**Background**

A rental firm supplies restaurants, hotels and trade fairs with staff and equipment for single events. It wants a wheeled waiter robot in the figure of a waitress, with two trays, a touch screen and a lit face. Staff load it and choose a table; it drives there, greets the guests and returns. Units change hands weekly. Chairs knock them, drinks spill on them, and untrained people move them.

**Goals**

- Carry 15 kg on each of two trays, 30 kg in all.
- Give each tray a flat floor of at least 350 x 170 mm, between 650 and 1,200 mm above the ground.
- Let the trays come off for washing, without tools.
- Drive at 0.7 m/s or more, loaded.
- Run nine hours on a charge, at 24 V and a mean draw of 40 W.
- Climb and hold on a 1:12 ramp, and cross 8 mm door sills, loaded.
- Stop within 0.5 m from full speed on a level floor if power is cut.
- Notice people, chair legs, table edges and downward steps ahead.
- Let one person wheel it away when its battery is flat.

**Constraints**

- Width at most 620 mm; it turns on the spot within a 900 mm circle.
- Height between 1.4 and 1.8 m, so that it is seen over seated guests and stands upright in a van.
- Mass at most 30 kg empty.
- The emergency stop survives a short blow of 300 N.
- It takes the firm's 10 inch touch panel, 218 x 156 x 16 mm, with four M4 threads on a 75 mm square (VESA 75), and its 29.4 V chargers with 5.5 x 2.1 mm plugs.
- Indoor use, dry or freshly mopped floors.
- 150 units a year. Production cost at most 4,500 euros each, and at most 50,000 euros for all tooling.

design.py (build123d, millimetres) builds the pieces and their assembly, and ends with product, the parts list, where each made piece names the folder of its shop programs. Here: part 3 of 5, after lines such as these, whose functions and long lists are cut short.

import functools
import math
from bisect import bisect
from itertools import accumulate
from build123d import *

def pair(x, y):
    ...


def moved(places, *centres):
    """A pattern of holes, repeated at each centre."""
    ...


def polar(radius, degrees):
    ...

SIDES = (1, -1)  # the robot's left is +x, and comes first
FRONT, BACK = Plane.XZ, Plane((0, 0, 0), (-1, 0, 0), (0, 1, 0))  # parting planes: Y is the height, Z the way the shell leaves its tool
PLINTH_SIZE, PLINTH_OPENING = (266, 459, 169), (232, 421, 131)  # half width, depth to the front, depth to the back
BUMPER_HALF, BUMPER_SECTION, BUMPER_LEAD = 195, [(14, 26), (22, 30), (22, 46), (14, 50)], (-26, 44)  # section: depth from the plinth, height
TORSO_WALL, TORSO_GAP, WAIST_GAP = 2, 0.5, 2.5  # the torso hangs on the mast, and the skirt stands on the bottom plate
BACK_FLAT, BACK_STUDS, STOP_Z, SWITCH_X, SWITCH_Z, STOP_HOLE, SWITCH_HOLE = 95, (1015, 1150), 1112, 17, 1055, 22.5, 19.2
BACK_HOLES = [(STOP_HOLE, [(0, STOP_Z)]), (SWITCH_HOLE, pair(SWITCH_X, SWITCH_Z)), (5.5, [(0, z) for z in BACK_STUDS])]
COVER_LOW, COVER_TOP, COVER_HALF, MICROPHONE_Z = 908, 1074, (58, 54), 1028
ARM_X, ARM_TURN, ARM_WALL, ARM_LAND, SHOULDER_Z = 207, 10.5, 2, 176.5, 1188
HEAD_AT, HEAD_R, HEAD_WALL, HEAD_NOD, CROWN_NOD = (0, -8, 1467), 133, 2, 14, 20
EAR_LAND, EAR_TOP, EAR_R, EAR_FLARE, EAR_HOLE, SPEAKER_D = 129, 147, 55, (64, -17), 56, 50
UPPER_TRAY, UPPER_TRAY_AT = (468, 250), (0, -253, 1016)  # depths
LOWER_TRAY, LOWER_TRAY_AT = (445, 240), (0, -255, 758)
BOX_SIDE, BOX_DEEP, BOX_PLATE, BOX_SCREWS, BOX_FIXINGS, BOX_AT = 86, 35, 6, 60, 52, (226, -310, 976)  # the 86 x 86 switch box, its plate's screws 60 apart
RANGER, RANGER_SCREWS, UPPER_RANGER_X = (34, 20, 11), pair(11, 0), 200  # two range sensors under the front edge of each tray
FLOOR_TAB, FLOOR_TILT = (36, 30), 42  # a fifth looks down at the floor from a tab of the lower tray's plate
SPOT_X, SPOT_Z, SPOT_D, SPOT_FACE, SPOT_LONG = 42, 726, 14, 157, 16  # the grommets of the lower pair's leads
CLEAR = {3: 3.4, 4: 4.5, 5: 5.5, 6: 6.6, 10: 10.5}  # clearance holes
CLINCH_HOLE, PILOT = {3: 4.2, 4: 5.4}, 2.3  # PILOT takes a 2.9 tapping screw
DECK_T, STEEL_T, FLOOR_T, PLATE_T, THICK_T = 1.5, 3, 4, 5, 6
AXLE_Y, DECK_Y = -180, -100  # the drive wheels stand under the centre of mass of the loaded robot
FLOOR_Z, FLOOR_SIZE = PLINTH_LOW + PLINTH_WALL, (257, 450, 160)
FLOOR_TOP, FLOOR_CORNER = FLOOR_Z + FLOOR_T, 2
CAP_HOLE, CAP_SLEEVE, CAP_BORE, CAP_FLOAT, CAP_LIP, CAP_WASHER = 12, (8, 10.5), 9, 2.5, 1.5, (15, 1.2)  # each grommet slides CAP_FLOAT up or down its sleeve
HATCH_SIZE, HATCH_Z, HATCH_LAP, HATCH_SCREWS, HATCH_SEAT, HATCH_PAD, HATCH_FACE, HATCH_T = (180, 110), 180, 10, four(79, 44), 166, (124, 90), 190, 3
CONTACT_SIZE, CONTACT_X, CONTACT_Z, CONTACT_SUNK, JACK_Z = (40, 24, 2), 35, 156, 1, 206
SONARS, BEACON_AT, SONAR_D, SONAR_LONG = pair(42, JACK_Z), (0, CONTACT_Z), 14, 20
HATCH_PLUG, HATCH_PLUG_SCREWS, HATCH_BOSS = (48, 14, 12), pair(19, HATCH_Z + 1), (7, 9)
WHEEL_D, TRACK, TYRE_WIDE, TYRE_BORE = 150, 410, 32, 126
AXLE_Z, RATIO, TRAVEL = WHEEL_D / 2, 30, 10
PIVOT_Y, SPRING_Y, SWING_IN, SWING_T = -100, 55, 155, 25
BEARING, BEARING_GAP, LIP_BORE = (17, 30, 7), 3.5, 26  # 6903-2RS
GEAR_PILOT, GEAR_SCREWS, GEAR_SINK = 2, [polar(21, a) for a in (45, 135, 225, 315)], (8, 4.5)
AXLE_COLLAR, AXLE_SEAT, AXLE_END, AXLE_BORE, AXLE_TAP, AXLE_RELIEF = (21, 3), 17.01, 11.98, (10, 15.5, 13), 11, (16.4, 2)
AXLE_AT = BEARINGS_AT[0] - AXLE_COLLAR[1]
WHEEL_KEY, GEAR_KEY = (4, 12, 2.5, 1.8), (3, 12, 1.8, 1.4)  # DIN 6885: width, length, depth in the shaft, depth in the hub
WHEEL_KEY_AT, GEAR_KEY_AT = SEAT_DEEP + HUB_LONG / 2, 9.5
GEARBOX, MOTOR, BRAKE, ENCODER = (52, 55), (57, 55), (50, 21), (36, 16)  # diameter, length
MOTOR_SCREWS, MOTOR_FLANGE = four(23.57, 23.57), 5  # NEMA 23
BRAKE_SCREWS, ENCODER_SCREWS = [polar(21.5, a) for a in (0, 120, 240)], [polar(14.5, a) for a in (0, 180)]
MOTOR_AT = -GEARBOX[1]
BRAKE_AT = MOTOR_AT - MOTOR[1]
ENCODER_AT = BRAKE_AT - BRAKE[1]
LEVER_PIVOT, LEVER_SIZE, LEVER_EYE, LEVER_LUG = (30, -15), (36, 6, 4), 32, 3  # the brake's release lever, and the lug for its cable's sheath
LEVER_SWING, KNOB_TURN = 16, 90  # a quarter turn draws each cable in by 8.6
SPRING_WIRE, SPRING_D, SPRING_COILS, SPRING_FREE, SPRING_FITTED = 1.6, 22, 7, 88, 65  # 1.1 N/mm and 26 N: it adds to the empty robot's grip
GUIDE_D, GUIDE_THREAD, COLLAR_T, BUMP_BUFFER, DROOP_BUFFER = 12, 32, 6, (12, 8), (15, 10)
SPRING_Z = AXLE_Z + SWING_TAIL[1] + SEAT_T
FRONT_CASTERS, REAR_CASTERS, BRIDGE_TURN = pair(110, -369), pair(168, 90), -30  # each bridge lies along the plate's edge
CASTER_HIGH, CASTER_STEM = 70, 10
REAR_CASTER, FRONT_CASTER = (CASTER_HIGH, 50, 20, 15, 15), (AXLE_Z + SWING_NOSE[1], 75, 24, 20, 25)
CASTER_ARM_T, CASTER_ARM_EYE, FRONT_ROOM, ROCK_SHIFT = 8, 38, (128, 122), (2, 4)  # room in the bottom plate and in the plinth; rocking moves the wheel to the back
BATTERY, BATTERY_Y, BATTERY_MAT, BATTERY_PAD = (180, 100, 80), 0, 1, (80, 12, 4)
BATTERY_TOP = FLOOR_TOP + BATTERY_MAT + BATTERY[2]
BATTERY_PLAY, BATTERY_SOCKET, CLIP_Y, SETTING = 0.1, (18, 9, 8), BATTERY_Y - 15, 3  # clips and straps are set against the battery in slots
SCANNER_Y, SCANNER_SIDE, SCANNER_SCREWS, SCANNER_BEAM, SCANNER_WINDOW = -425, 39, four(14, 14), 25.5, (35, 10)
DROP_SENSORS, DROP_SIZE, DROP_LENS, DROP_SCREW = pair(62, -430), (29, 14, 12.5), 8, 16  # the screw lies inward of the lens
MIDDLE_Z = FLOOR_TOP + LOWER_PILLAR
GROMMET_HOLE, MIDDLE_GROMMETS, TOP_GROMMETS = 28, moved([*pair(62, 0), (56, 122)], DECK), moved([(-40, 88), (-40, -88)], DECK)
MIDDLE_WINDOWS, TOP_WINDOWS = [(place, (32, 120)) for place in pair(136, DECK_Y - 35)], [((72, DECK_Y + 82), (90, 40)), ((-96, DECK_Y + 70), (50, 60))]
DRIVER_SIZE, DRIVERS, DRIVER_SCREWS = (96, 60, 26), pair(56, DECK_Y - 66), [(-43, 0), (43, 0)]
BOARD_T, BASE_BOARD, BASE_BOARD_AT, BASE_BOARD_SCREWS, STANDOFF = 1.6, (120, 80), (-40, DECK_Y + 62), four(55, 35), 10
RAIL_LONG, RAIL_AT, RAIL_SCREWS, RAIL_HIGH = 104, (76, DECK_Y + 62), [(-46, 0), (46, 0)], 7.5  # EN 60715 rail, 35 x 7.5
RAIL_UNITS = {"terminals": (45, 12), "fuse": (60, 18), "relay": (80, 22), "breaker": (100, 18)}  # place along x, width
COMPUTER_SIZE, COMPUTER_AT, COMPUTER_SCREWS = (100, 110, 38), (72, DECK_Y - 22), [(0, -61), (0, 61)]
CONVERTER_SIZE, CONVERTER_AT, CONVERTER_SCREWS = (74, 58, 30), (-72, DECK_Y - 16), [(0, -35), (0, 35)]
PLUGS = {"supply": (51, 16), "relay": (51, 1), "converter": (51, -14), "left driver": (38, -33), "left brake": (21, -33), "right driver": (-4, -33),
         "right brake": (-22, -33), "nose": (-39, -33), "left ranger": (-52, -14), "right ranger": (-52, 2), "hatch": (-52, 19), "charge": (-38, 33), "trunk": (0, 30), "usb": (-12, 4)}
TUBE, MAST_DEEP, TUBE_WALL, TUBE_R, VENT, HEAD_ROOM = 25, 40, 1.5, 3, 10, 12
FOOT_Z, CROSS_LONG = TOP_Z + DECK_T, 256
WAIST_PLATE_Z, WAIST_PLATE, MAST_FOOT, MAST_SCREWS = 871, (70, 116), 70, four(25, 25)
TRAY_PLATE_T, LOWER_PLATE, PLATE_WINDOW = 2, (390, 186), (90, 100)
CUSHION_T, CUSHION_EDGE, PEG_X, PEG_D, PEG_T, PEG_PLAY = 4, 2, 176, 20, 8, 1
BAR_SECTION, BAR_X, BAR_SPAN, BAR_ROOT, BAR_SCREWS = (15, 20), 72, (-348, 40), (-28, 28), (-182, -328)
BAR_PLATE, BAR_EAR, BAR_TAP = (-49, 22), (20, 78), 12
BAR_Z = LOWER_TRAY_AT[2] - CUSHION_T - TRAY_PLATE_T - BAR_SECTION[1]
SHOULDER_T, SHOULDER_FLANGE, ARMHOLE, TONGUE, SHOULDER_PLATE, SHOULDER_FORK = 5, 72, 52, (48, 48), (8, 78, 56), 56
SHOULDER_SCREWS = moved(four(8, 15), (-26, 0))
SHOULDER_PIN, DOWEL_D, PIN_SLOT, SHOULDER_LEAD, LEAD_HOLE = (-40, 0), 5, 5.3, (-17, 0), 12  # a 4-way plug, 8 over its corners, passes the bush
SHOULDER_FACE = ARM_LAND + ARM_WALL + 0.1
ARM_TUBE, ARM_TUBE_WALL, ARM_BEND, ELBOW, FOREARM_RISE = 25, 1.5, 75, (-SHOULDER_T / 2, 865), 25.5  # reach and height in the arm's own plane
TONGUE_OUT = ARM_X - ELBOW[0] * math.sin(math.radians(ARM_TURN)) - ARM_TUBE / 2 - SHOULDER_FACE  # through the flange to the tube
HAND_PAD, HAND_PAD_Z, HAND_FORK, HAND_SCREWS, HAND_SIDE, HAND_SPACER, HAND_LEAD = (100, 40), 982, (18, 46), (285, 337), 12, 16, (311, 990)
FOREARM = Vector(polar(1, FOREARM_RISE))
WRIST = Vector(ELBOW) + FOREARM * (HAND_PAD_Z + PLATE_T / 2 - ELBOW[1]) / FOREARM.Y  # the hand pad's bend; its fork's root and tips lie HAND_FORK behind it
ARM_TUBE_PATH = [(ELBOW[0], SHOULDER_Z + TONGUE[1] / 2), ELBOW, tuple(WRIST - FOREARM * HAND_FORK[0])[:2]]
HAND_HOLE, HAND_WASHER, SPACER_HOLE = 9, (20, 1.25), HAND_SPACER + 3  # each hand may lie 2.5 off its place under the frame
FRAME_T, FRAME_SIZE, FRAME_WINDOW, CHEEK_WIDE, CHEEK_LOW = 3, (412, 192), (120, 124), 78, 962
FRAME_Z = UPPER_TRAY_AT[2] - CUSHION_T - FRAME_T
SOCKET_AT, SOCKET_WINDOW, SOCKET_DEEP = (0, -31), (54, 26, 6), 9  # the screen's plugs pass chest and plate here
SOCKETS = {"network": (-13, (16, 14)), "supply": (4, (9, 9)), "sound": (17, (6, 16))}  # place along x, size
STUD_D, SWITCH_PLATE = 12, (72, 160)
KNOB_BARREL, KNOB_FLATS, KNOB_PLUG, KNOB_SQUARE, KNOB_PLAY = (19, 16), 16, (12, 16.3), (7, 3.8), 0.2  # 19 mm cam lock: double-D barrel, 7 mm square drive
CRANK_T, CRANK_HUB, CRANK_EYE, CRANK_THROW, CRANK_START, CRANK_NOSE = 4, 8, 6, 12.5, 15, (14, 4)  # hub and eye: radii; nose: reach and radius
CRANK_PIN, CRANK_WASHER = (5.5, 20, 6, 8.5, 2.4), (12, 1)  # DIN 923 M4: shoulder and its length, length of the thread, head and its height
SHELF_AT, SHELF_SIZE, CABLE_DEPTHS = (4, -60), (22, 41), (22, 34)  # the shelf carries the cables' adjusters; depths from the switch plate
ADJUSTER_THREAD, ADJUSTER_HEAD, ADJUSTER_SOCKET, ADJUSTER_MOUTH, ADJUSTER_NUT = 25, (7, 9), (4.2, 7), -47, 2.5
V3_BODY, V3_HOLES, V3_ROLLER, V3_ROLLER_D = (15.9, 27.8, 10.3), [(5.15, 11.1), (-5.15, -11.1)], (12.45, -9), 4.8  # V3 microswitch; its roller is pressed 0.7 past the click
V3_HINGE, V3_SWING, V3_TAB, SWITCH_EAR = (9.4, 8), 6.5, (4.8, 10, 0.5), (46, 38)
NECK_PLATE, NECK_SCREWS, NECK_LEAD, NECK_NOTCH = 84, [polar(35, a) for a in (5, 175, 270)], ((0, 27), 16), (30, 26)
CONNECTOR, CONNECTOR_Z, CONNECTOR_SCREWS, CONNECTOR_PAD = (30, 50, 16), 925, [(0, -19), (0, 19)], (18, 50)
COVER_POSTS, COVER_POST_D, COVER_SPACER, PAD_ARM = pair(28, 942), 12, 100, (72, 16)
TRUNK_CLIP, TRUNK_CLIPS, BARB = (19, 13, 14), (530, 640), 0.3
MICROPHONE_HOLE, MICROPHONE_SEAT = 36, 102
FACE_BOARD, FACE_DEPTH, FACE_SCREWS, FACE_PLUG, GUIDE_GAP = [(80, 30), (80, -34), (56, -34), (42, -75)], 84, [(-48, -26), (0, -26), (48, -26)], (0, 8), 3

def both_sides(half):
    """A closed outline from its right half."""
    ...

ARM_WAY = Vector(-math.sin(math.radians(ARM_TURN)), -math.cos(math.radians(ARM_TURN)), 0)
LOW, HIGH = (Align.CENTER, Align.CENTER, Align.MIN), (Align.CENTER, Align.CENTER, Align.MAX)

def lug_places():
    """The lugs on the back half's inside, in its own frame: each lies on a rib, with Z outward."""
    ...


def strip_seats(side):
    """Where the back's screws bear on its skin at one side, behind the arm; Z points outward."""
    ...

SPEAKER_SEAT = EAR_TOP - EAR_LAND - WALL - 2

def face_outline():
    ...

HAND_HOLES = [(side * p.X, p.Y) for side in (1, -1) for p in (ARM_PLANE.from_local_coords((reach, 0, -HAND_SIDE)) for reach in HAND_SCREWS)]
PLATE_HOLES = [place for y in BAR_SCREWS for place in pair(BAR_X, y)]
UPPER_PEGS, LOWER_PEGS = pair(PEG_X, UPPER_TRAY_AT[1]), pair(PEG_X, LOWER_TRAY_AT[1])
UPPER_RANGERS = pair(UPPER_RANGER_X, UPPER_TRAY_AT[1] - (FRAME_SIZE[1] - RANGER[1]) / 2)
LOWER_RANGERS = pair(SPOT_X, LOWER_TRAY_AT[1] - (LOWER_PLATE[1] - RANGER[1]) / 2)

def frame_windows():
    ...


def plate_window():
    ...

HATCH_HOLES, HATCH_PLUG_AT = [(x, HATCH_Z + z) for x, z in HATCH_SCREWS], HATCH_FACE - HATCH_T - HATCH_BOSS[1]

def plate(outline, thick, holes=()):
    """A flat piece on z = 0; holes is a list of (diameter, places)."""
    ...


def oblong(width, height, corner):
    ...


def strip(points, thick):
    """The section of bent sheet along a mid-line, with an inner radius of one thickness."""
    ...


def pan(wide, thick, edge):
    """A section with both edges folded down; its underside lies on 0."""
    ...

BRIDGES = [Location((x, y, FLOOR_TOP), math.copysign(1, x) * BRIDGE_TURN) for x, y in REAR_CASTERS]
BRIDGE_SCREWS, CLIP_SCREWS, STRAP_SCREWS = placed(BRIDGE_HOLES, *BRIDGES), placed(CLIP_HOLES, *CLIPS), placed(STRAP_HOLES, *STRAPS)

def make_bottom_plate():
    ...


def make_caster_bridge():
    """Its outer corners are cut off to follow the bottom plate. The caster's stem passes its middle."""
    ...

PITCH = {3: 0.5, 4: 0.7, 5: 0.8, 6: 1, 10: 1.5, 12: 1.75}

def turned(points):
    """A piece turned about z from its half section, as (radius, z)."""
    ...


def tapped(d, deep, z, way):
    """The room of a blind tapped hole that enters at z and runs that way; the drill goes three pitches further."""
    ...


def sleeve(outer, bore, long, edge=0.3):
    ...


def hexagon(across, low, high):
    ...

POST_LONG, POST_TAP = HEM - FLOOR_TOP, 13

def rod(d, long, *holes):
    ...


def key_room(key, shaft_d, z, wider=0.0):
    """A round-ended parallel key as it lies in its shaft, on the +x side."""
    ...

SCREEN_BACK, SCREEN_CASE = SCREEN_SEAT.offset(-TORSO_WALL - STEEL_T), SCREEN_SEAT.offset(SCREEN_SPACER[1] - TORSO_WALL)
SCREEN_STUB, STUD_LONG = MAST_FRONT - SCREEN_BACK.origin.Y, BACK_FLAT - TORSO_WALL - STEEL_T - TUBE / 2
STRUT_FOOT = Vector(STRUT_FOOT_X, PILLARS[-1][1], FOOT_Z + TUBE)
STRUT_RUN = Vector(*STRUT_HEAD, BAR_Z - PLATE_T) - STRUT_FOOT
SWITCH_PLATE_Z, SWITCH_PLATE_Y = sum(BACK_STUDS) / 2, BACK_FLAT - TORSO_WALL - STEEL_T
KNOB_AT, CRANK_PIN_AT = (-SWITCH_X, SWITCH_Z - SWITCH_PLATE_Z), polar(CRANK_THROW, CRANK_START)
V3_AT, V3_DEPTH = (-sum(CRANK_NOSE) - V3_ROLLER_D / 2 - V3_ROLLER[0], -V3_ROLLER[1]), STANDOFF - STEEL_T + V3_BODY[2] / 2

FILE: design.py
def make_switch_plate():
    """Behind the torso's back, it takes a blow on the stop button to the studs. Its ear carries the release switch, its shelf the brake cables' adjusters."""
    (x, y), ear = moved([SHELF_AT], KNOB_AT)[0], moved([V3_AT], KNOB_AT)
    with BuildSketch() as lock_hole:
        with Locations(KNOB_AT):
            Circle(SWITCH_HOLE / 2)
            Rectangle(KNOB_FLATS + KNOB_PLAY, SWITCH_HOLE + 1, mode=Mode.INTERSECT)
    with BuildSketch() as outline:
        RectangleRounded(*SWITCH_PLATE, 10)
        with Locations(*moved([(SWITCH_EAR[0] / 2 - V3_BODY[0] + 3, 0)], *ear)):
            RectangleRounded(*SWITCH_EAR, 4)
        add(lock_hole.sketch, mode=Mode.SUBTRACT)
    holes = [(d, [place for place in moved(places, (0, -SWITCH_PLATE_Z)) if place != KNOB_AT]) for d, places in BACK_HOLES]
    section = strip([(-SWITCH_PLATE[1] / 2, STEEL_T / 2), (y, STEEL_T / 2), (y, -SHELF_SIZE[1])], STEEL_T)
    with BuildSketch(Plane.XZ.offset(-y)) as slots:  # open to the side, so that the made-up cables slide in
        with Locations(*[(x - SHELF_SIZE[0] / 2, -depth) for depth in CABLE_DEPTHS]):
            SlotCenterToCenter(SHELF_SIZE[0], CLEAR[5])
    with BuildPart() as sheet:
        add(plate(outline.sketch, STEEL_T, [*holes, (CLINCH_HOLE[3], moved(V3_HOLES, *ear))]))
        extrude(Plane.YZ.offset(x) * section, SHELF_SIZE[0] / 2, both=True)
        extrude(slots.sketch, STEEL_T, both=True, mode=Mode.SUBTRACT)
    return sheet.part


def make_release_crank():
    """On the knob's square. Both cables' eyes lie on its pin; with the brakes on, its nose holds the release switch shut."""
    with BuildSketch() as outline:
        for place, radius in (((0, 0), CRANK_HUB), (CRANK_PIN_AT, CRANK_EYE), ((-CRANK_NOSE[0], 0), CRANK_NOSE[1])):
            with Locations(place):
                Circle(radius)
        make_hull()
        RectangleRounded(KNOB_SQUARE[0] + KNOB_PLAY, KNOB_SQUARE[0] + KNOB_PLAY, 1, mode=Mode.SUBTRACT)
    return plate(outline.sketch, CRANK_T, [(4, [CRANK_PIN_AT])])


def make_shoulder_plate():
    """Its fork is welded over the end of the shoulder bar; the arm is screwed to it from behind."""
    near, far, high = SHOULDER_PLATE
    with BuildSketch() as outline:
        with Locations((-(near + far) / 2, 0)):
            RectangleRounded(far - near, high, 4)
        with Locations((-SHOULDER_FORK, 0)):
            Rectangle(far, TUBE + 0.4, align=(Align.MAX, Align.CENTER), mode=Mode.SUBTRACT)
    return plate(outline.sketch, SHOULDER_T, [(5, SHOULDER_SCREWS), (DOWEL_D, [SHOULDER_PIN])])


def make_shoulder_tongue():
    """Welded to the arm's tube, and into the flange. Its slot slides home on the pin of the shoulder plate, and carries the arm until the screws are in."""
    long, high = TONGUE
    with BuildSketch() as outline:
        with Locations((TONGUE_OUT, 0)):
            Rectangle(long + TONGUE_OUT, high, align=(Align.MAX, Align.CENTER))
        SlotCenterPoint((-long, 0), SHOULDER_PIN, PIN_SLOT, mode=Mode.SUBTRACT)
        chamfer(outline.vertices().group_by(Axis.X)[0], 2)
    return plate(outline.sketch, SHOULDER_T, [(CLEAR[5], SHOULDER_SCREWS)])


def make_shoulder_flange():
    with BuildSketch() as outline:
        Circle(SHOULDER_FLANGE / 2)
        with Locations((SHOULDER_T / 2, 0)):
            Rectangle(SHOULDER_T + 0.4, TONGUE[1] + 0.4, mode=Mode.SUBTRACT)
    return plate(outline.sketch, STEEL_T, [(LEAD_HOLE, [SHOULDER_LEAD])])


def make_back_stud():
    return rod(STUD_D, STUD_LONG, tapped(5, POST_TAP, STUD_LONG, -1))


def make_arm_tube():
    with BuildPart() as tube:
        with BuildLine() as path:
            FilletPolyline(*ARM_TUBE_PATH, radius=ARM_BEND)
        with BuildSketch(Plane(ARM_TUBE_PATH[0], z_dir=(0, -1, 0))):
            Circle(ARM_TUBE / 2)
            Circle(ARM_TUBE / 2 - ARM_TUBE_WALL, mode=Mode.SUBTRACT)
        sweep(path=path.wire())
    return tube.part


PAD_HOLES = [(reach - WRIST.X, way * HAND_SIDE) for reach in HAND_SCREWS for way in SIDES]
SPACER_LONG = FRAME_Z - HAND_PAD_Z - PLATE_T


def make_hand_pad():
    """Its tail is bent to the forearm's slope and forked over the tube's end. Each hand uses one of its two rows of holes."""
    root, tips = HAND_FORK
    with BuildPart() as pad:
        extrude(Plane.XZ * strip([-FOREARM * tips, (0, 0), (HAND_PAD[0], 0)], PLATE_T), HAND_PAD[1] / 2, both=True)
        fillet(pad.edges().filter_by(Axis.Z).group_by(Axis.X)[-1], 5)
        with Locations(Rot(0, -FOREARM_RISE, 0) * Pos(-root, 0, 0)):
            Box(tips, ARM_TUBE + 0.4, 2 * PLATE_T, align=(Align.MAX, Align.CENTER, Align.CENTER), mode=Mode.SUBTRACT)
        with Locations(*PAD_HOLES):
            Hole(2)  # M4
    return pad.part


def make_hand_spacer():
    return sleeve(HAND_SPACER, CLEAR[4], SPACER_LONG)


CHEEK_HOLES = [(BOX_AT[1] + way * BOX_FIXINGS / 2, BOX_AT[2]) for way in (-1, 1)]

def make_tray_frame():
    """It ties both hands together under the upper tray, and its cheeks carry the side boxes."""
    with BuildPart() as frame:
        with BuildSketch():
            with Locations((0, UPPER_TRAY_AT[1])):
                RectangleRounded(*FRAME_SIZE, 12)
        extrude(amount=FRAME_T)
        extrude(Plane.XZ.offset(-BOX_AT[1]) * pan(2 * BOX_AT[0], FRAME_T, FRAME_Z + FRAME_T - CHEEK_LOW), CHEEK_WIDE / 2, both=True)
        fillet(frame.edges().filter_by(Axis.X).group_by(Axis.Z)[0], 5)
        extrude(frame_windows(), FRAME_T, mode=Mode.SUBTRACT)
        for d, places in [(HAND_HOLE, HAND_HOLES), (PEG_D + PEG_PLAY, UPPER_PEGS), (CLEAR[3], moved(RANGER_SCREWS, *UPPER_RANGERS))]:
            with Locations(*places):
                Hole(d / 2)
        with Locations(*[Plane((0, y, z - FRAME_Z), z_dir=(1, 0, 0)) for y, z in CHEEK_HOLES]):
            Hole(CLINCH_HOLE[4] / 2)
        with Locations(Plane((0, BOX_AT[1], HAND_LEAD[1] - FRAME_Z), z_dir=(1, 0, 0))):
            Hole(LEAD_HOLE / 2)
    return frame.part


def make_tray_bar():
    with BuildPart() as bar:
        with BuildSketch(Plane.XZ.offset(-BAR_SPAN[0])):
            RectangleRounded(*BAR_SECTION, 1, align=(Align.CENTER, Align.MIN))
        extrude(amount=BAR_SPAN[0] - BAR_SPAN[1])
        with Locations(*[(0, y) for y in BAR_ROOT]):
            Hole(CLEAR[6] / 2)
        with Locations(*[(0, y, BAR_SECTION[1]) for y in BAR_SCREWS]):
            Hole((4 - PITCH[4]) / 2)
            Hole(2, BAR_TAP)  # M4
    return bar.part


PLATE_FRONT, FLOOR_WAY = LOWER_TRAY_AT[1] - LOWER_PLATE[1] / 2, Vector(0, *polar(1, 180 + FLOOR_TILT))
TAB_BEND = Vector(0, PLATE_FRONT - 3 * TRAY_PLATE_T, TRAY_PLATE_T / 2)
FLOOR_SENSOR = Plane(TAB_BEND + FLOOR_WAY * (FLOOR_TAB[1] - RANGER[1] / 2), (1, 0, 0), FLOOR_WAY.cross(Vector(1, 0, 0))).offset(-TRAY_PLATE_T / 2)


def make_tray_plate():
    with BuildPart() as sheet:
        with BuildSketch():
            with Locations(LOWER_TRAY_AT[:2]):
                RectangleRounded(*LOWER_PLATE, 12)
            add(plate_window(), mode=Mode.SUBTRACT)
        extrude(amount=TRAY_PLATE_T)
        tab = [(p.Y, p.Z) for p in (TAB_BEND + FLOOR_WAY * FLOOR_TAB[1], TAB_BEND, TAB_BEND + Vector(0, 10, 0))]
        extrude(Plane.YZ * strip(tab, TRAY_PLATE_T), FLOOR_TAB[0] / 2, both=True)
        fillet(sheet.edges().filter_by(Axis((0, 0, 0), FLOOR_SENSOR.z_dir)), 3)
        for d, places in [(CLEAR[4], PLATE_HOLES), (PEG_D + PEG_PLAY, LOWER_PEGS), (CLEAR[3], moved(RANGER_SCREWS, *LOWER_RANGERS))]:
            with Locations(*places):
                Hole(d / 2)
        with Locations(FLOOR_SENSOR.offset(TRAY_PLATE_T)):
            with Locations(*RANGER_SCREWS):
                Hole(CLEAR[3] / 2, TRAY_PLATE_T)
    return sheet.part


def make_base_board():
    return plate(oblong(*BASE_BOARD, 3), BOARD_T, [(3.2, BASE_BOARD_SCREWS)])


def make_face_board():
    return plate(face_outline(), BOARD_T, [(3.2, FACE_SCREWS)])


# ================================================================ bought parts, modelled to their outer sizes
@functools.cache
def screw(standard, d, long):
    """ISO4762 cap screw, ISO7380 button screw or TAPPING pan-head screw; the shank points to -z."""
    head, high = {"ISO4762": ({3: 5.5, 4: 7, 5: 8.5, 6: 10}.get(d), d), "ISO7380": ({3: 5.7, 4: 7.6, 5: 9.5, 6: 10.5}.get(d), 0.55 * d), "TAPPING": (5.5, 2.4)}[standard]
    crown = {"ISO4762": [(head / 2, 0.9 * high), (0.45 * head, high)], "ISO7380": [(head / 2, 0.15 * high), (0.4 * head, 0.65 * high), (0.24 * head + 0.15 * d, high)],
             "TAPPING": [(head / 2, 0.58 * high), (0.33 * head, high)]}[standard]
    tip = [(0.1 * d, -long), (d / 2, 0.8 * d - long)] if standard == "TAPPING" else [(0.38 * d, -long), (d / 2, 0.12 * d - long)]
    with BuildPart() as piece:
        add(turned([(0, -long), *tip, (d / 2, 0), (head / 2, 0), *crown, (0, high)]))
        add(hexagon((0.8 if standard == "ISO4762" else 0.6) * d, 0.45 * high, high), mode=Mode.SUBTRACT)
    return piece.part


def clinch_nut(d, body):
    return stack((CLINCH_HOLE[d], -0.9, 0), (body, 0, 2), bore=d)


@functools.cache
def nut(d, across, high, collar=0):
    with BuildPart() as piece:
        add(hexagon(across, 0, high))
        if collar:
            Cylinder(0.45 * across, high + collar, align=LOW)
        Hole(d / 2)
    return piece.part


@functools.cache
def ring(outer, bore, low, high):
    return turned([(bore / 2, low), (outer / 2, low), (outer / 2, high), (bore / 2, high)])


def stack(*steps, bore=0):
    """Round steps (diameter, from, to) on one axis."""
    with BuildPart() as piece:
        for d, low, high in steps:
            with Locations((0, 0, low)):
                Cylinder(d / 2, high - low, align=LOW)
        if bore:
            Hole(bore / 2)
    return piece.part


def drilled(piece, *holes):
    """The piece less holes (diameter, from, to, places) along z."""
    with BuildPart() as result:
        add(piece)
        for d, low, high, places in holes:
            with Locations(*[(x, y, low) for x, y in places]):
                Cylinder(d / 2, high - low, align=LOW, mode=Mode.SUBTRACT)
    return result.part


AXIS, MOTOR_SHAFT = [(0, 0)], 8


def on_flat_shaft(piece, low, high, mode=Mode.SUBTRACT):
    """The motor's shaft has a flat from end to end; hubs have the same D in their bore."""
    with BuildPart() as result:
        add(piece)
        with BuildSketch(Plane.XY.offset(low)):
            Circle(MOTOR_SHAFT / 2)
            with Locations((-0.5, 0)):
                Rectangle(MOTOR_SHAFT, MOTOR_SHAFT + 1, mode=Mode.INTERSECT)
        extrude(amount=high - low, mode=mode)
    return result.part


def make_gearbox_housing():
    with BuildPart() as housing:
        add(stack((GEARBOX[0], MOTOR_AT, 0), (BEARING[1] - 0.04, 0, GEAR_PILOT)))
        extrude(Pos(0, 0, MOTOR_AT) * oblong(MOTOR[0], MOTOR[0], 4), 10)
    return drilled(housing.part, (AXLE_BORE[0] + 0.04, -14, GEAR_PILOT, AXIS), (36, MOTOR_AT, -14, AXIS), (38.2, MOTOR_AT, MOTOR_AT + 2, AXIS),
                   (4, -12, 0, GEAR_SCREWS), (4, MOTOR_AT, MOTOR_AT + 10, MOTOR_SCREWS))


def make_gearbox_output():
    with BuildPart() as output:
        add(stack((35.9, -30, -14.1), (AXLE_BORE[0] - 0.02, -14.1, AXLE_AT + AXLE_BORE[1] - 1)))
        add(key_room(GEAR_KEY, AXLE_BORE[0], GEAR_KEY_AT), mode=Mode.SUBTRACT)
    return output.part


def make_gearbox_input():
    return on_flat_shaft(stack((12, -36, -30.1), (22, MOTOR_AT + 2.1, -36)), MOTOR_AT, -37)


def make_motor_stator():
    with BuildPart() as stator:
        add(stack((MOTOR[0] - 1, -MOTOR[1], 0), (38.1, 0, 1.6)))
        extrude(oblong(MOTOR[0], MOTOR[0], 4), -MOTOR_FLANGE)
    return drilled(stator.part, (MOTOR_SHAFT + 0.06, -MOTOR[1], 2, AXIS), (29, 7 - MOTOR[1], -7, AXIS), (CLEAR[4], -MOTOR_FLANGE, 0, MOTOR_SCREWS),
                   (3, -MOTOR[1], 6 - MOTOR[1], BRAKE_SCREWS))


def make_motor_rotor():
    return on_flat_shaft(stack((28, 7.1 - MOTOR[1], -7.1)), 3 - MOTOR[1] - BRAKE[1] - ENCODER[1], 17.5, Mode.ADD)


def make_brake_body():
    """The release lever rests in its fork; pulled, it meets the lug that takes the cable's sheath."""
    (x, z), (long, wide, thick) = LEVER_PIVOT, LEVER_SIZE
    lug = z + long * math.sin(math.radians(LEVER_SWING)) + thick / 2 * math.cos(math.radians(LEVER_SWING))
    with BuildPart() as body:
        add(stack((BRAKE[0], -BRAKE[1], 0), bore=14.2))
        with Locations((x, 0, lug)):
            Box(14, wide + 6, BRAKE[1] + lug, align=HIGH)
            Box(long + 2, wide + 6, LEVER_LUG, align=(Align.MIN, Align.CENTER, Align.MIN))
            Box(14, wide + 6, LEVER_LUG, align=LOW)
        with Locations((x + 3, 0, z - thick / 2)):
            Box(long, wide + 0.2, lug - z + thick / 2, align=(Align.MIN, Align.CENTER, Align.MIN), mode=Mode.SUBTRACT)
        with Locations((x + 3, 0, lug)):
            Box(7, wide + 0.2, lug - z + thick, align=(Align.MAX, Align.CENTER, Align.MAX), mode=Mode.SUBTRACT)
        with Locations(Plane((x, 0, z), z_dir=(0, 1, 0))):
            Cylinder(1, wide + 2)
    return drilled(body.part, (36, -7, -3, AXIS), (CLEAR[3], -BRAKE[1], 0, BRAKE_SCREWS), (3, -BRAKE[1], 6 - BRAKE[1], ENCODER_SCREWS), (2, lug, 0, [(x + LEVER_EYE, 0)]))


def make_brake_lever():
    (x, z), (long, wide, thick) = LEVER_PIVOT, LEVER_SIZE
    with BuildPart() as lever:
        with Locations((x + long, 0, z)):
            Box(long + 3, wide, thick, align=(Align.MAX, Align.CENTER, Align.CENTER))
        with Locations(Plane((x, 0, z), z_dir=(0, 1, 0))):
            Hole(1.04)
    return lever.part


def make_brake_disc():
    return on_flat_shaft(stack((35.5, -6.9, -3.1), (14, -12, -1)), -12, 0)


def make_encoder_body():
    """The through-shaft kind: an anvil reaches the motor's shaft through its cover."""
    return drilled(stack((ENCODER[0], -ENCODER[1], 0)), (12.2, -ENCODER[1], 0, AXIS), (23, -7, -5, AXIS), (CLEAR[3], -ENCODER[1], 0, ENCODER_SCREWS))


def make_encoder_disc():
    return on_flat_shaft(stack((22, -6.5, -5.5), (12, -11, -2)), -11, 0)


def make_tyre():
    with BuildPart() as tyre:
        add(ring(WHEEL_D, TYRE_BORE + 0.1, 0, TYRE_WIDE))
        fillet(tyre.edges().filter_by(GeomType.CIRCLE).group_by(SortBy.RADIUS)[-1], 6)
    return tyre.part


def caster_plate(size):
    with BuildPart() as top:
        add(hexagon(32, -3, 0))
        add(stack((CASTER_STEM, 0, size[4]), (36, -9, -3), (10, -12.2, -9), (16, -15, -12.2)))
    return top.part


def caster_hub(size):
    high, d, _, trail, _ = size
    return 0, trail, d / 2 - high


def caster_fork(size):
    inside, (_, trail, hub) = size[2] + 1, caster_hub(size)
    with BuildPart() as fork:
        add(ring(inside + 17, 10.1, -12.1, -9.1))
        with BuildSketch(Plane.YZ.offset(inside / 2), Plane.YZ.offset(-inside / 2 - 2.5)) as leg:
            Polygon((-13, -10), (trail - 6, hub - 7), (trail + 8, hub - 7), (trail + 8, hub + 8), (13, -10), align=None)
            fillet(leg.vertices().group_by(Axis.Y)[0], 5)
        extrude(amount=2.5)
        with Locations(Plane((0, trail, hub), z_dir=(1, 0, 0))):
            Cylinder(3, inside + 6)
    return fork.part


def caster_wheel(size):
    with BuildPart() as wheel:
        add(ring(size[1], 6.1, -size[2] / 2, size[2] / 2))
        fillet(wheel.edges().filter_by(GeomType.CIRCLE).group_by(SortBy.RADIUS)[-1], 4)
    return wheel.part


def block(size, corner=3):
    return plate(oblong(*size[:2], corner), size[2])


def eared(size, screws, fins=0):
    """A cased unit on a base with two screw ears."""
    wide, deep = (max(side, 2 * abs(place) + 10) for side, place in zip(size, screws[0]))
    body = [min(side, 2 * abs(place) - 10) if place else side for side, place in zip(size, screws[0])]
    with BuildPart() as unit:
        extrude(oblong(wide, deep, 3), 3)
        extrude(oblong(*body, 3), size[2])
        with Locations((0, 0, size[2])):
            with GridLocations(6, 1, fins, 1):
                Box(3, body[1] - 36, 4, align=HIGH, mode=Mode.SUBTRACT)
        with Locations(*screws):
            Hole(CLEAR[4] / 2)
    return unit.part


def make_scanner():
    """Its window is the round band between the base and the lid."""
    d, high = SCANNER_WINDOW
    with BuildPart() as scanner:
        extrude(oblong(SCANNER_SIDE, SCANNER_SIDE, 4), SCANNER_BEAM - high / 2)
        Cylinder(d / 2, SCANNER_BEAM + high / 2 + 2, align=LOW)
        fillet(scanner.edges().sort_by(Axis.Z)[-1], 2)
    return drilled(scanner.part, (3, 0, 6, SCANNER_SCREWS))


def make_rail():
    with BuildPart() as rail:
        with BuildSketch(Plane.YZ):
            Polygon(*both_sides([(13.5, 0), (13.5, RAIL_HIGH - 1), (17.5, RAIL_HIGH - 1), (17.5, RAIL_HIGH), (12.5, RAIL_HIGH), (12.5, 1)]), align=None)
        extrude(amount=RAIL_LONG / 2, both=True)
        with Locations(*RAIL_SCREWS):
            Hole(CLEAR[4] / 2)
    return rail.part


UNIT_SHOULDER, UNIT_TERMINAL = 44, 31


def rail_unit(name, high):
    """A housing that clips on the rail; its terminals lie in the two shoulders."""
    with BuildPart() as unit:
        with BuildSketch(Plane.YZ):
            Polygon(*both_sides([(17.5, RAIL_HIGH), (17.5, RAIL_HIGH - 1), (16.9, RAIL_HIGH - 1), (16.9, 3), (39, 3), (39, UNIT_SHOULDER), (22.5, UNIT_SHOULDER), (22.5, high)]), align=None)
        extrude(amount=RAIL_UNITS[name][1] / 2 - 0.1, both=True)
    return unit.part


def grommet(hole, bore, wall, lip):
    r = hole / 2
    return turned([(bore / 2, -lip), (r + 2, -lip), (r + 2, 0), (r, 0), (r, wall), (r + 2, wall), (r + 2, wall + lip), (bore / 2, wall + lip)])


def cable_bush(hole, grip, nose=2):
    """It snaps into a hole, between its head and its barb; the nose lines what lies behind."""
    r, bore = hole / 2 - 0.05, 0.38 * hole
    return turned([(bore, 1), (r + 1.5, 1), (r + 1.5, 0), (r, 0), (r, -grip), (hole / 2 + BARB, -grip), (r - 0.1, -grip - 1.5), (r - 0.1, -grip - nose), (bore, -grip - nose)])


def hollow(outer, inner, high):
    """A frame between two rounded rectangles, as (width, height, corner)."""
    with BuildPart() as frame:
        extrude(oblong(*outer), high)
        extrude(oblong(*inner), high, mode=Mode.SUBTRACT)
    return frame.part


def make_battery():
    with BuildPart() as battery:
        add(block(BATTERY, 5))
        with Locations((MIDDLE_GROMMETS[2][0], MIDDLE_GROMMETS[2][1] - BATTERY_Y, BATTERY[2])):
            Box(*BATTERY_SOCKET, align=HIGH, mode=Mode.SUBTRACT)  # XT60 socket
    return battery.part


def make_waist_connector():
    return drilled(block(CONNECTOR), (CLEAR[3], 0, CONNECTOR[2], CONNECTOR_SCREWS))


def make_cover_spacer():
    with BuildPart() as spacer:
        add([hexagon(7, 0, COVER_SPACER), stack((4, -6, 0))])
    return drilled(spacer.part, (4, COVER_SPACER - 9, COVER_SPACER, AXIS))


def make_hatch_connector():
    return drilled(block(HATCH_PLUG), (CLEAR[3], 0, HATCH_PLUG[2], [(x, 0) for x, _ in HATCH_PLUG_SCREWS]))


def make_stop_button():
    return turned([(0, -20), (11, -20), (11, 0), (15, 0), (15, 9), (9, 9), (9, 15), (20, 17), (20, 23), (14, 28), (0, 30)])


def make_stop_contacts():
    with BuildPart() as contacts:
        extrude(oblong(30, 36, 4), -44)
        Cylinder(11, 20, align=HIGH, mode=Mode.SUBTRACT)
    return contacts.part


def push_switch():
    return stack((19, -32, 0), (22, 0, 2), (14, 2, 3))


def make_release_body():
    """The cam lock's barrel, with two flats; a sector in its flange is the knob's two stops."""
    d, long = KNOB_BARREL
    with BuildPart() as body:
        add(stack((d, -long, 0)))
        Box(KNOB_FLATS, d + 1, long, align=HIGH, mode=Mode.INTERSECT)
        chamfer(body.faces().sort_by(Axis.Z)[0].edges(), 0.6)
        add(stack((d + 5, 0, 3)))
        Hole(KNOB_PLUG[0] / 2)
        with BuildSketch(Plane.XY.offset(0.5)):
            Circle(9)
            with Locations((-1.5, -1.5)):
                Rectangle(d, d, align=(Align.MIN, Align.MIN), mode=Mode.INTERSECT)
        extrude(amount=3, mode=Mode.SUBTRACT)
    return body.part


def make_release_knob():
    """The cam lock's wing knob, with its plug and the square that takes the crank."""
    d, (plug_d, long), (square, high) = KNOB_BARREL[0], KNOB_PLUG, KNOB_SQUARE
    with BuildPart() as knob:
        add(stack((plug_d - 0.1, -long, 4), (d + 5, 3.1, 7)))
        with Locations((0, 0, 0.7)):
            Box(8.5, 3, 3, align=(Align.MIN, Align.CENTER, Align.MIN))
        with BuildSketch(Plane.XY.offset(7)):
            SlotOverall(d + 9, 7, 90)
        extrude(amount=13)
        fillet(knob.edges().group_by(Axis.Z)[-1], 2)
        extrude(Plane.XY.offset(-long) * oblong(square, square, 1.5), -high)
        chamfer(knob.edges().group_by(Axis.Z)[0], 0.5)
    return drilled(knob.part, (4, -long - high, 10 - long - high, AXIS))


def make_crank_pin():
    """A slotted shoulder screw; its shoulder bears on z = 0."""
    d, long, thread_long, head, high = CRANK_PIN
    with BuildPart() as pin:
        add(turned([(0, -thread_long), (1.5, -thread_long), (2, 0.5 - thread_long), (2, 0), (d / 2, 0), (d / 2, long), (head / 2, long), (head / 2, long + high), (0, long + high)]))
        with Locations((0, 0, long + high)):
            Box(head, 1.2, high / 2, align=HIGH, mode=Mode.SUBTRACT)
    return pin.part


def make_cable_adjuster():
    """A hollow M5 screw: the wire leaves it at z = 0, and the sheath seats in its head."""
    low = -ADJUSTER_THREAD - ADJUSTER_HEAD[1]
    with BuildPart() as adjuster:
        add([hexagon(ADJUSTER_HEAD[0], low, -ADJUSTER_THREAD), stack((5, -ADJUSTER_THREAD, 0))])
        chamfer(adjuster.edges().group_by(Axis.Z)[-1], 0.5)
    return drilled(adjuster.part, (2.4, low, 0, AXIS), (ADJUSTER_SOCKET[0], low, low + ADJUSTER_SOCKET[1], AXIS))


def make_release_switch():
    """It lies on z = 0, with its two tabs downward; a fork on its side holds the lever."""
    wide, long, thick = V3_BODY
    with BuildPart() as switch:
        extrude(oblong(wide, long, 2.8), -thick)
        with Locations((*V3_HINGE, -thick / 2)):
            Box(3, 3, thick)
            Box(3, 3, V3_ROLLER_D + 0.2, mode=Mode.SUBTRACT)
            Cylinder(0.5, thick)
        with Locations(*[(x, -long / 2, -thick / 2) for x, _ in pair(2, 0)]):
            Box(*V3_TAB[::-1], align=(Align.CENTER, Align.MAX, Align.CENTER))
    return drilled(switch.part, (3.1, -thick, 0, V3_HOLES))


def make_release_roller():
    """The release switch's lever, in one with its roller"""
    with BuildPart() as lever:
        with BuildSketch(Plane.XY.offset(-V3_BODY[2] / 2)):
            SlotCenterPoint((Vector(V3_HINGE) + Vector(V3_ROLLER)) / 2, V3_ROLLER, 0.8)
            for place, d, mode in ((V3_ROLLER, V3_ROLLER_D, Mode.ADD), (V3_HINGE, 2.2, Mode.ADD), (V3_HINGE, 1.1, Mode.SUBTRACT)):
                with Locations(place):
                    Circle(d / 2, mode=mode)
        extrude(amount=V3_ROLLER_D / 2, both=True)
    return lever.part


def make_charging_socket():
    return drilled(stack((6.5, -13, -8), (8, -8, 0), (10, 0, 2)), (5.6, -7, 2, AXIS))


def make_speaker():
    return turned([(0, 0), (SPEAKER_D / 2, 0), (SPEAKER_D / 2, -3), (13, -10), (13, -18), (0, -18)])


# ================================================================ places
UP, DOWN, FORE, AFT = (0, 0, 1), (0, 0, -1), (0, -1, 0), (0, 1, 0)


def at(point, way=UP):
    return Plane(point, z_dir=way).location


def on(places, z, way=UP):
    return [at((x, y, z), way) for x, y in places]


def drive(side, z=0.0, x=0.0, y=0.0, flip=False):
    """A place on a wheel drive, from the swing arm's inner face."""
    return Plane((side * SWING_IN, AXLE_Y, AXLE_Z), AFT, (side, 0, 0)).location * Pos(x, y, z) * Rot(180 * flip, 0, 0)


def arm_frame(side):
    way = Vector(side * ARM_WAY.X, ARM_WAY.Y, 0)
    return Plane((side * ARM_X, 0, 0), way, way.cross(Vector(UP)))


def in_arm(side, reach, height, inward):
    return arm_frame(side).from_local_coords((reach, height, side * inward))


def outward(side):
    return arm_frame(side).z_dir * -side


def flange(side):
    return Plane((SHOULDER_FACE if side > 0 else -SHOULDER_FACE - STEEL_T, 0, SHOULDER_Z), AFT, (1, 0, 0)).location


def shoulder(side, way):
    """The face on which plate and tongue meet: X runs outward from the arm's flange, Z that way."""
    return Plane((side * SHOULDER_FACE, 0, SHOULDER_Z), (side, 0, 0), way).location


def side_box(side):
    return Plane((side * BOX_AT[0], *BOX_AT[1:]), (0, side, 0), (side, 0, 0)).location


def cheek(side, y, z):
    """A place on the inside of a cheek of the tray frame."""
    return at((side * (BOX_AT[0] - FRAME_T), y, z), (-side, 0, 0))


def casters(places, size):
    return [Pos(x, y, size[0]) for x, y in places]


def strut(side):
    """Z runs up the strut, and Y is the way in which its ends are sawn."""
    foot, run = (Vector(side * v.X, v.Y, v.Z) for v in (STRUT_FOOT, STRUT_RUN))
    return Plane(foot, Vector(UP).cross(run), run).location


HEAD, HATCH, CONNECTOR_Y = Pos(HEAD_AT), BACK.location, TUBE / 2 + THICK_T
TRAY_PLATE_Z, FRAME_TOP, SLEEVE_TOP = BAR_Z + BAR_SECTION[1], FRAME_Z + FRAME_T, WAIST_PLATE_Z + THICK_T + CAP_SLEEVE[1]
MIDDLE_TOP, BOARD_Z, COLLAR_Z = MIDDLE_Z + DECK_T, MIDDLE_Z + STANDOFF, SPRING_Z + SPRING_FITTED + COLLAR_T


# ================================================================ cables
def lead(d, finish, *corners, moving=None, bend=3.2):
    """A cable along corners, each rounded to so many diameters; its first end may lie on a moving body."""
    corners = [Vector(c) for c in corners]
    ways = [(b - a).normalized() for a, b in zip(corners, corners[1:])]
    stops = [(corners[0], ways[0])]
    for corner, a, b in zip(corners[1:], ways, ways[1:]):
        reach = bend * d * math.tan(math.radians(a.get_angle(b)) / 2)
        stops += [(corner - a * reach, a), (corner + b * reach, b)]
    stops.append((corners[-1], ways[-1]))
    stops = [stop for k, stop in enumerate(stops) if k == 0 or (stop[0] - stops[k - 1][0]).length > 1]
    return {"d": d, "finish": finish, "through": [[moving if moving and k < 2 else "chassis", [round(v, 2) for v in p], [round(v, 4) for v in w]] for k, (p, w) in enumerate(stops)]}


def twin(*corners):
    """Two thin cores side by side."""
    return [lead(1.5, finish, *(Vector(c) + Vector(1, 1, 1) * step for c in corners)) for finish, step in (("red rubber", 0.5), ("white rubber", -0.5))]


def over(a, b, z):
    """Corners of a loop that rises from a to the height z and drops into b."""
    return a, (a[0], a[1], z), (b[0], b[1], z), b


def plug(name, dx=0.0, dy=0.0):
    return BASE_BOARD_AT[0] + PLUGS[name][0] + dx, BASE_BOARD_AT[1] + PLUGS[name][1] + dy, BOARD_Z + BOARD_T


def terminal(name, way, dx=0.0):
    """A terminal in the front (-1) or rear (1) shoulder of a unit on the rail."""
    return RAIL_UNITS[name][0] + dx, RAIL_AT[1] + way * UNIT_TERMINAL, MIDDLE_TOP + UNIT_SHOULDER


def driver(side, x, way):
    """A socket along the front (-1) or rear (1) edge of a driver's top."""
    return side * (DRIVERS[0][0] + x), DRIVERS[0][1] + way * 24, MIDDLE_TOP + DRIVER_SIZE[2]


def connector(x, y):
    """A socket in the waist connector's top, and the corner above it."""
    return [(x, CONNECTOR_Y + y, CONNECTOR_Z + CONNECTOR[1] / 2 + rise) for rise in (0, 22)]


def trunk_lead(d, finish, side, start):
    """From a deck up the mast's back through both clips, round the tray bars' plate, and into the waist connector's side."""
    x, y, y_plug = side * (7.5 - d / 2), (TUBE + TRUNK_CLIP[1]) / 2, CONNECTOR_Y + CONNECTOR[2] / 2
    return lead(d, finish, start, (*start[:2], 380), (side * 30, 26, 450), (x, y, 500), (x, y, 670), (side * 18, 40, 725), (side * 18, 40, 770), (side * 58, y_plug, 845), (side * 58, y_plug, CONNECTOR_Z),
                (side * CONNECTOR[0] / 2, y_plug, CONNECTOR_Z))


def screen_port(name, y, back):
    """The floor of a socket of the screen, and a corner so far behind the screen."""
    return [SCREEN_CASE.from_local_coords((SOCKET_AT[0] + SOCKETS[name][0], SOCKET_AT[1] + y, z)) for z in (SOCKET_DEEP, -back)]


def drive_leads(side, name):
    arm, x, y = f"{name} swing arm", side * MIDDLE_GROMMETS[0][0], DECK_Y
    motor, brake, encoder = (side * (SWING_IN + z) for z in (BRAKE_AT + 30, ENCODER_AT + 10, ENCODER_AT - 8))
    return [lead(6, "black rubber", (motor, AXLE_Y, AXLE_Z + 28), (motor, AXLE_Y, 132), (x + side * 22, y - 40, 122), (x + side * 4, y - 3, 140), (x + side * 4, y - 3, 228),
                 (*driver(side, 10, 1)[:2], 228), driver(side, 10, 1), moving=arm),
            lead(4, "grey rubber", (encoder, AXLE_Y, AXLE_Z + 18), (encoder, AXLE_Y, 130), (encoder + side * 4, y - 20, 140), (x - side * 5, y - 4, 152), (x - side * 5, y - 4, 220),
                 (*driver(side, -10, 1)[:2], 220), driver(side, -10, 1), moving=arm),
            lead(3, "blue rubber", (brake, AXLE_Y, AXLE_Z + 25), (brake, AXLE_Y, 120), (brake, y + 6, 120), (x - side * 2, y + 6, 150), (x - side * 2, y + 6, 206),
                 (*plug(f"{name} brake")[:2], 206), plug(f"{name} brake"), moving=arm),
            lead(4, "grey rubber", *over(plug(f"{name} driver"), driver(side, -28, 1), 232)),
            lead(3, "red rubber", *over(terminal("breaker", -1, 4 * side), driver(side, 28, -1), 258 - 4 * side)),
            lead(3, "black rubber", *over(terminal("terminals", -1, 3 * side), driver(side, 20, -1), 246 - 4 * side))]


def behind_knob(x, z, depth):
    """A point that lies x to the right of the release knob's axis as seen from behind, z above it, and so deep inside the switch plate."""
    return SWITCH_X - x, SWITCH_PLATE_Y - depth, SWITCH_Z + z


def release_cable(side, name):
    """From a brake's lever through the middle deck's window and the waist cap's to its adjuster; both run up the left side of the torso. The wire ends in an eye on the crank's pin."""
    y, window, depth = AXLE_Y + LEVER_PIVOT[0] + LEVER_EYE, side * (MIDDLE_WINDOWS[0][0][0] + 6), CABLE_DEPTHS[side > 0]
    mouth, pin, waist = Vector(behind_knob(SHELF_AT[0], ADJUSTER_MOUTH, depth)), Vector(behind_knob(*CRANK_PIN_AT, depth)), (76, 27 - 3 * side)
    seat = mouth - Vector(UP) * (ADJUSTER_THREAD + ADJUSTER_HEAD[1] - ADJUSTER_SOCKET[1])
    skirt = [(104, 4, 740)] if side > 0 else [(-60, 76, 620), (56, 72, 760)]
    sheath = lead(4, "black plastic", (side * (SWING_IN + BRAKE_AT), y, AXLE_Z), (window, y, AXLE_Z), (window, y, 360), *skirt,
                  (*waist, 830), (*waist, 896), (seat.X, seat.Y, 952), seat, moving=f"{name} swing arm", bend=10)
    eye = [f"{name} brake lever", [side * (SWING_IN + BRAKE_AT + LEVER_PIVOT[1] + LEVER_SIZE[2] / 2), y, AXLE_Z], [side, 0, 0]]
    wire = lead(1.5, "steel", seat, mouth, pin, bend=10)["through"][1:]
    return [sheath, {"d": 1.5, "finish": "steel", "through": [eye, *sheath["through"], *wire[:-1], ["release knob", *wire[-1][1:]]]}]


def release_lead():
    """Its two cores go to the release switch's common and normally open tabs."""
    x, y, z = behind_knob(V3_AT[0], V3_AT[1] - V3_BODY[1] / 2 - V3_TAB[1] / 2, V3_DEPTH)
    return lead(3, "blue rubber", *connector(12, 13), (x, y, 1000), (x, y, z))


def nose_leads():
    """From the bumper and both drop sensors, under the scanner's beam, to the base board."""
    def to_board(x, z, step):
        return (x, -300, z), (x, -275, z + 30), (x, -275, 282), (*plug("nose", step)[:2], 282), plug("nose", step)

    (x, y), z = DROP_SENSORS[0], FLOOR_TOP + DROP_SIZE[2] / 2
    return [lead(3, "black rubber", (BUMPER_LEAD[0], 1 - PLINTH_SIZE[1], BUMPER_LEAD[1]), *to_board(*BUMPER_LEAD, -5)),
            *(lead(2, "grey rubber", (side * (x - 8), y + DROP_SIZE[1] / 2, z), (side * (x - 8), -406, z), (side * 23, -402, z), *to_board(side * 22, z, 2.5 + 2.5 * side)) for side in SIDES)]


def floor_lead():
    """The floor sensor hangs on the bus of the range sensor beside it."""
    start, y, z = FLOOR_SENSOR.offset(-RANGER[2]).location.position + Vector(0, 0, TRAY_PLATE_Z), LOWER_RANGERS[0][1] + RANGER[1] / 2, TRAY_PLATE_Z - RANGER[2] / 2
    return lead(2, "grey rubber", start, start - FLOOR_SENSOR.z_dir * 6, (0, y + 26, z), (SPOT_X - 8, y + 26, z), (SPOT_X - 8, y, z))

def body_leads(side, name):
    hole_y, grommet_at, ear, box = SHOULDER_LEAD[0], TOP_GROMMETS[1], HEAD_AT[2] - 4, side * (BOX_AT[0] + BOX_DEEP - 18)
    upper, lower = ((side * x, y + RANGER[1] / 2, top - RANGER[2] / 2) for (x, y), top in ((UPPER_RANGERS[0], FRAME_Z), (LOWER_RANGERS[0], TRAY_PLATE_Z)))
    arm = [(side * 55, 14, 1020), (side * 100, hole_y, 1120), (side * 115, hole_y, SHOULDER_Z), (side * 197, hole_y, SHOULDER_Z), in_arm(side, 18, 1080, 12),
           in_arm(side, 14, 930, 20), in_arm(side, 90, 915, 20), in_arm(side, 240, HAND_LEAD[1], 19), in_arm(side, *HAND_LEAD, 19), in_arm(side, *HAND_LEAD, -46)]
    beside = [Vector(corner) + Vector(-side, 1, 1) * 2 for corner in arm]
    return [lead(3, "black rubber", *connector(side * 12, 3), *arm, (side * (BOX_AT[0] - 16), BOX_AT[1] + 1, HAND_LEAD[1] - 1), (box, BOX_AT[1] + 1, HAND_LEAD[1] - 1)),
            lead(2, "grey rubber", *connector(side * 11, 7), *beside[:-1], (upper[0], beside[-1].Y, beside[-1].Z), (upper[0], upper[1] + 9, upper[2]), upper),
            lead(3, "grey rubber", lower, (lower[0], -215, lower[2]), (lower[0], -180, SPOT_Z), (lower[0], -100, SPOT_Z), (grommet_at[0] + side * 4, grommet_at[1], 420),
                 (grommet_at[0] + side * 4, grommet_at[1], 272 + side * 3), (*plug(f"{name} ranger")[:2], 272 + side * 3), plug(f"{name} ranger")),
            *twin(*screen_port("sound", 2.5 + 2.5 * side, 40 - 14 * side), (side * 26, -30, 1115), (side * 26, 24, 1150), (side * 26, 24, 1240),
                  (side * 4, NECK_LEAD[0][1] - 1, 1295), (side * 4, NECK_LEAD[0][1] - 1, 1380), (side * 60, 20, ear), (side * (EAR_LAND + SPEAKER_SEAT - 18), HEAD_AT[1], ear))]


def hatch_leads():
    """Short leads on the hatch, and two service loops from its connector: the hatch comes 250 off its seat to be unplugged."""
    (wide, high, deep), z, sensor = HATCH_PLUG, HATCH_PLUG_SCREWS[0][1], HATCH_FACE - SONAR_LONG
    face, middle, stud = HATCH_PLUG_AT - deep, HATCH_PLUG_AT - deep / 2, HATCH_FACE - CONTACT_SUNK + CONTACT_SIZE[2] - 10
    return [*(lead(2.5, finish, (side * CONTACT_X, stud, CONTACT_Z), (side * CONTACT_X, middle, CONTACT_Z), (side * 13, middle, CONTACT_Z), (side * 13, middle, z - high / 2))
              for side, finish in zip(SIDES, ("black rubber", "red rubber"))),
            *(lead(2, "grey rubber", (x, sensor, top), (x, face - 10, top), (x, face - 10, z), (x, middle, z), (math.copysign(wide / 2, x), middle, z)) for x, top in SONARS),
            lead(2, "grey rubber", (0, sensor, CONTACT_Z), (0, face - 9, CONTACT_Z), (0, face - 9, z - 4), (0, face, z - 4)),
            lead(3, "black rubber", (0, HATCH_FACE - 13, JACK_Z), (0, face - 12, JACK_Z), (0, face - 12, z + 3), (0, face, z + 3)),
            *(lead(d, finish, (x, face, z), (x, 125, z), (x - 20, 120, low), (plug(name)[0], 85, low), (plug(name)[0], 70, top), (*plug(name)[:2], top), plug(name))
              for d, finish, name, x, low, top in ((5, "red rubber", "charge", 9, 80, 222), (4, "grey rubber", "hatch", -9, 60, 232)))]


# Rails:  24 V, 20 A from the pack's XT60 socket over the fuse; 24 V motor branch, 16 A over relay and breaker (2.5 mm2), then 1.5 mm2 to each driver (7 A peak);
#         24 V logic over the base board's 4 A fuse and the main switch; 12 V, 5 A from the converter; 5 V, 1 A on the base board.
# Motors, Hall sensors and encoders: their own drivers, which take speed and direction from the base board.
# Brakes (0.25 A each) and relay coil: transistors on the base board, fed through the stop button, so that it cuts the drives and drops the brakes.
# Release knob: a quarter turn lifts both brakes by two Bowden cables, with no power; its crank lets the release switch open, which lies in series with the stop button.
# Bumper: it turns relay and brakes off without the controller. Bumper, drop sensors and the drivers' fault outputs: inputs of the base board's port expander.
# Scanner: the computer's USB. Screen: 12 V and Ethernet from the computer; it feeds speakers and microphone.
# Range sensors, level and floor: the base board's I2C bus, the upper pair by leads through the arms. Touch switches, face board: inputs and one output of the base board.
# All that lies above the waist comes by the trunk and the waist connector; the arms' leads have JST GH plugs at both ends, which pass every bush.
# Rear ultrasonic sensors and beacon receiver: inputs of the base board, by the hatch connector.
# The chassis is tied to 0 V at one screw of the rail.
# Dock contacts and socket: 29.4 V, 3 A from the charger, each over a diode of its own, so that neither makes the other live, and the 4 A fuse.
# The controller reads the dock's voltage; a charger in the socket holds the motor relay off.
def harness():
    battery, deck, up_a, y = MIDDLE_GROMMETS[2], FOOT_Z + COMPUTER_SIZE[2], TOP_GROMMETS[0], DECK_Y
    converter, socket = FOOT_Z + CONVERTER_SIZE[2], BATTERY_TOP - BATTERY_SOCKET[2]
    return [
        lead(4, "red rubber", *over((battery[0] + 3.6, battery[1], socket), terminal("fuse", 1), 244)),
        lead(4, "black rubber", *over((battery[0] - 3.6, battery[1], socket), terminal("terminals", 1), 244)),
        lead(4, "red rubber", *over(terminal("fuse", -1, 0.3), terminal("relay", -1, 6), 238)),
        lead(4, "red rubber", *over(terminal("relay", 1, -5), terminal("breaker", 1, 2), 238)),
        lead(3, "red rubber", *over(terminal("fuse", -1, -5), plug("supply", 0, 2.5), 268)),
        lead(3, "black rubber", *over(terminal("terminals", 1, -4), plug("supply", 0, -2.5), 236)),
        lead(3, "blue rubber", *over(plug("relay"), terminal("relay", -1, -6), 274)),
        lead(2.5, "green rubber", *over(terminal("terminals", -1), (RAIL_AT[0] + RAIL_SCREWS[0][0], RAIL_AT[1], MIDDLE_TOP + 3), 232)),
        *drive_leads(1, "left"), *drive_leads(-1, "right"),
        lead(4, "red rubber", plug("converter"), (*plug("converter")[:2], 225), (up_a[0] + 3, up_a[1] - 7, 262), (up_a[0] + 3, up_a[1] - 7, 345), (-45, y + 5, 345), (-45, y + 5, converter)),
        lead(4, "red rubber", (-45, y - 38, converter), (-45, y - 38, 350), (-22, y - 86, 350), (45, y - 86, 350), (45, y - 70, deck + 14), (45, y - 70, deck)),
        lead(4, "grey rubber", plug("usb"), (*plug("usb")[:2], 230), (up_a[0] - 5, up_a[1] - 5, 262), (up_a[0] - 5, up_a[1] - 5, 365), (-45, y + 26, 365), (45, y + 26, 365), (45, y + 26, deck)),
        lead(4, "grey rubber", (60, y - 70, deck), (60, y - 70, 360), (60, y - 165, 360), (60, y - 165, 130), (0, y - 185, 90), (0, y - 185, 46), (0, SCANNER_Y + SCANNER_SIDE / 2, 46)),
        *nose_leads(), floor_lead(), *release_cable(1, "left"), *release_cable(-1, "right"),
        trunk_lead(8, "black rubber", -1, plug("trunk")), trunk_lead(6, "grey rubber", 1, (70, y + 26, deck)),
        release_lead(), lead(3, "red rubber", *connector(-12, 13), (-44, 72, 1000), (-44, 72, SWITCH_Z), (-SWITCH_X - 9.5, 72, SWITCH_Z)),
        lead(3, "yellow rubber", *connector(0, 14), (-34, 58, 1000), (-34, 58, STOP_Z), (-15, 58, STOP_Z)),
        lead(6, "grey rubber", *connector(-5, 8), (-30, 26, 1000), (-26, -30, 1060), *screen_port("network", 0, 40)[::-1]),
        lead(4, "red rubber", *connector(5, 8), (30, 26, 1000), (26, -30, 1060), *screen_port("supply", 0, 40)[::-1]),
        lead(4, "white rubber", *connector(0, 3), (-14, 36, 1000), (-18, 31, 1220), (0, NECK_LEAD[0][1] + 4, 1290), (0, NECK_LEAD[0][1] + 4, HEAD_AT[2] + FACE_PLUG[1]),
             (0, HEAD_AT[1] - FACE_DEPTH, HEAD_AT[2] + FACE_PLUG[1])),
        *twin(*screen_port("sound", -5, 24), (17, -70, 1062), (0, -65, MICROPHONE_Z), (0, 6 - MICROPHONE_SEAT, MICROPHONE_Z)),
        *body_leads(1, "left"), *body_leads(-1, "right"), *hatch_leads()]


if __name__ == "__main__":
    def many(places, piece):
        return [place * piece for place in places]

    def both(z, piece, places=AXIS, flip=False):
        return [drive(side, z, x, y, flip) * piece for side in SIDES for x, y in places]

    cap, button, tapping = (functools.partial(screw, standard) for standard in ("ISO4762", "ISO7380", "TAPPING"))
    turn, lugs, seats = Rot(0, 180, 0), [BACK.location * place for place in lug_places()], [seat for side in SIDES for seat in strip_seats(side)]
    rear, front, arm_top = casters(REAR_CASTERS, REAR_CASTER), casters(FRONT_CASTERS, FRONT_CASTER), FRONT_CASTER[0] + CASTER_ARM_T
    floor_sensor, knob = Pos(0, 0, TRAY_PLATE_Z) * FLOOR_SENSOR.location, BACK.location * Pos(-SWITCH_X, SWITCH_Z, BACK_FLAT)
    crank, v3 = knob * Pos(0, 0, -KNOB_PLUG[1] - CRANK_T), knob * Pos(*V3_AT, -TORSO_WALL - STANDOFF)
    tab_screws = [floor_sensor * Pos(x, y, TRAY_PLATE_T) for x, y in RANGER_SCREWS]
    assembly = Compound(children=[
        Pos(0, 0, FLOOR_Z) * make_bottom_plate(),  # Bottom plate-1
        *many(BRIDGES, make_caster_bridge()),  # Caster bridge
        *many(on(BRIDGE_SCREWS, FLOOR_TOP + STEEL_T), button(4, 8)),  # Bridge screw
        *many(rear, caster_plate(REAR_CASTER)),  # Caster plate
        *many(rear, caster_fork(REAR_CASTER)),  # Caster fork
        *many([place * at(caster_hub(REAR_CASTER), (1, 0, 0)) for place in rear], caster_wheel(REAR_CASTER)),  # Caster wheel
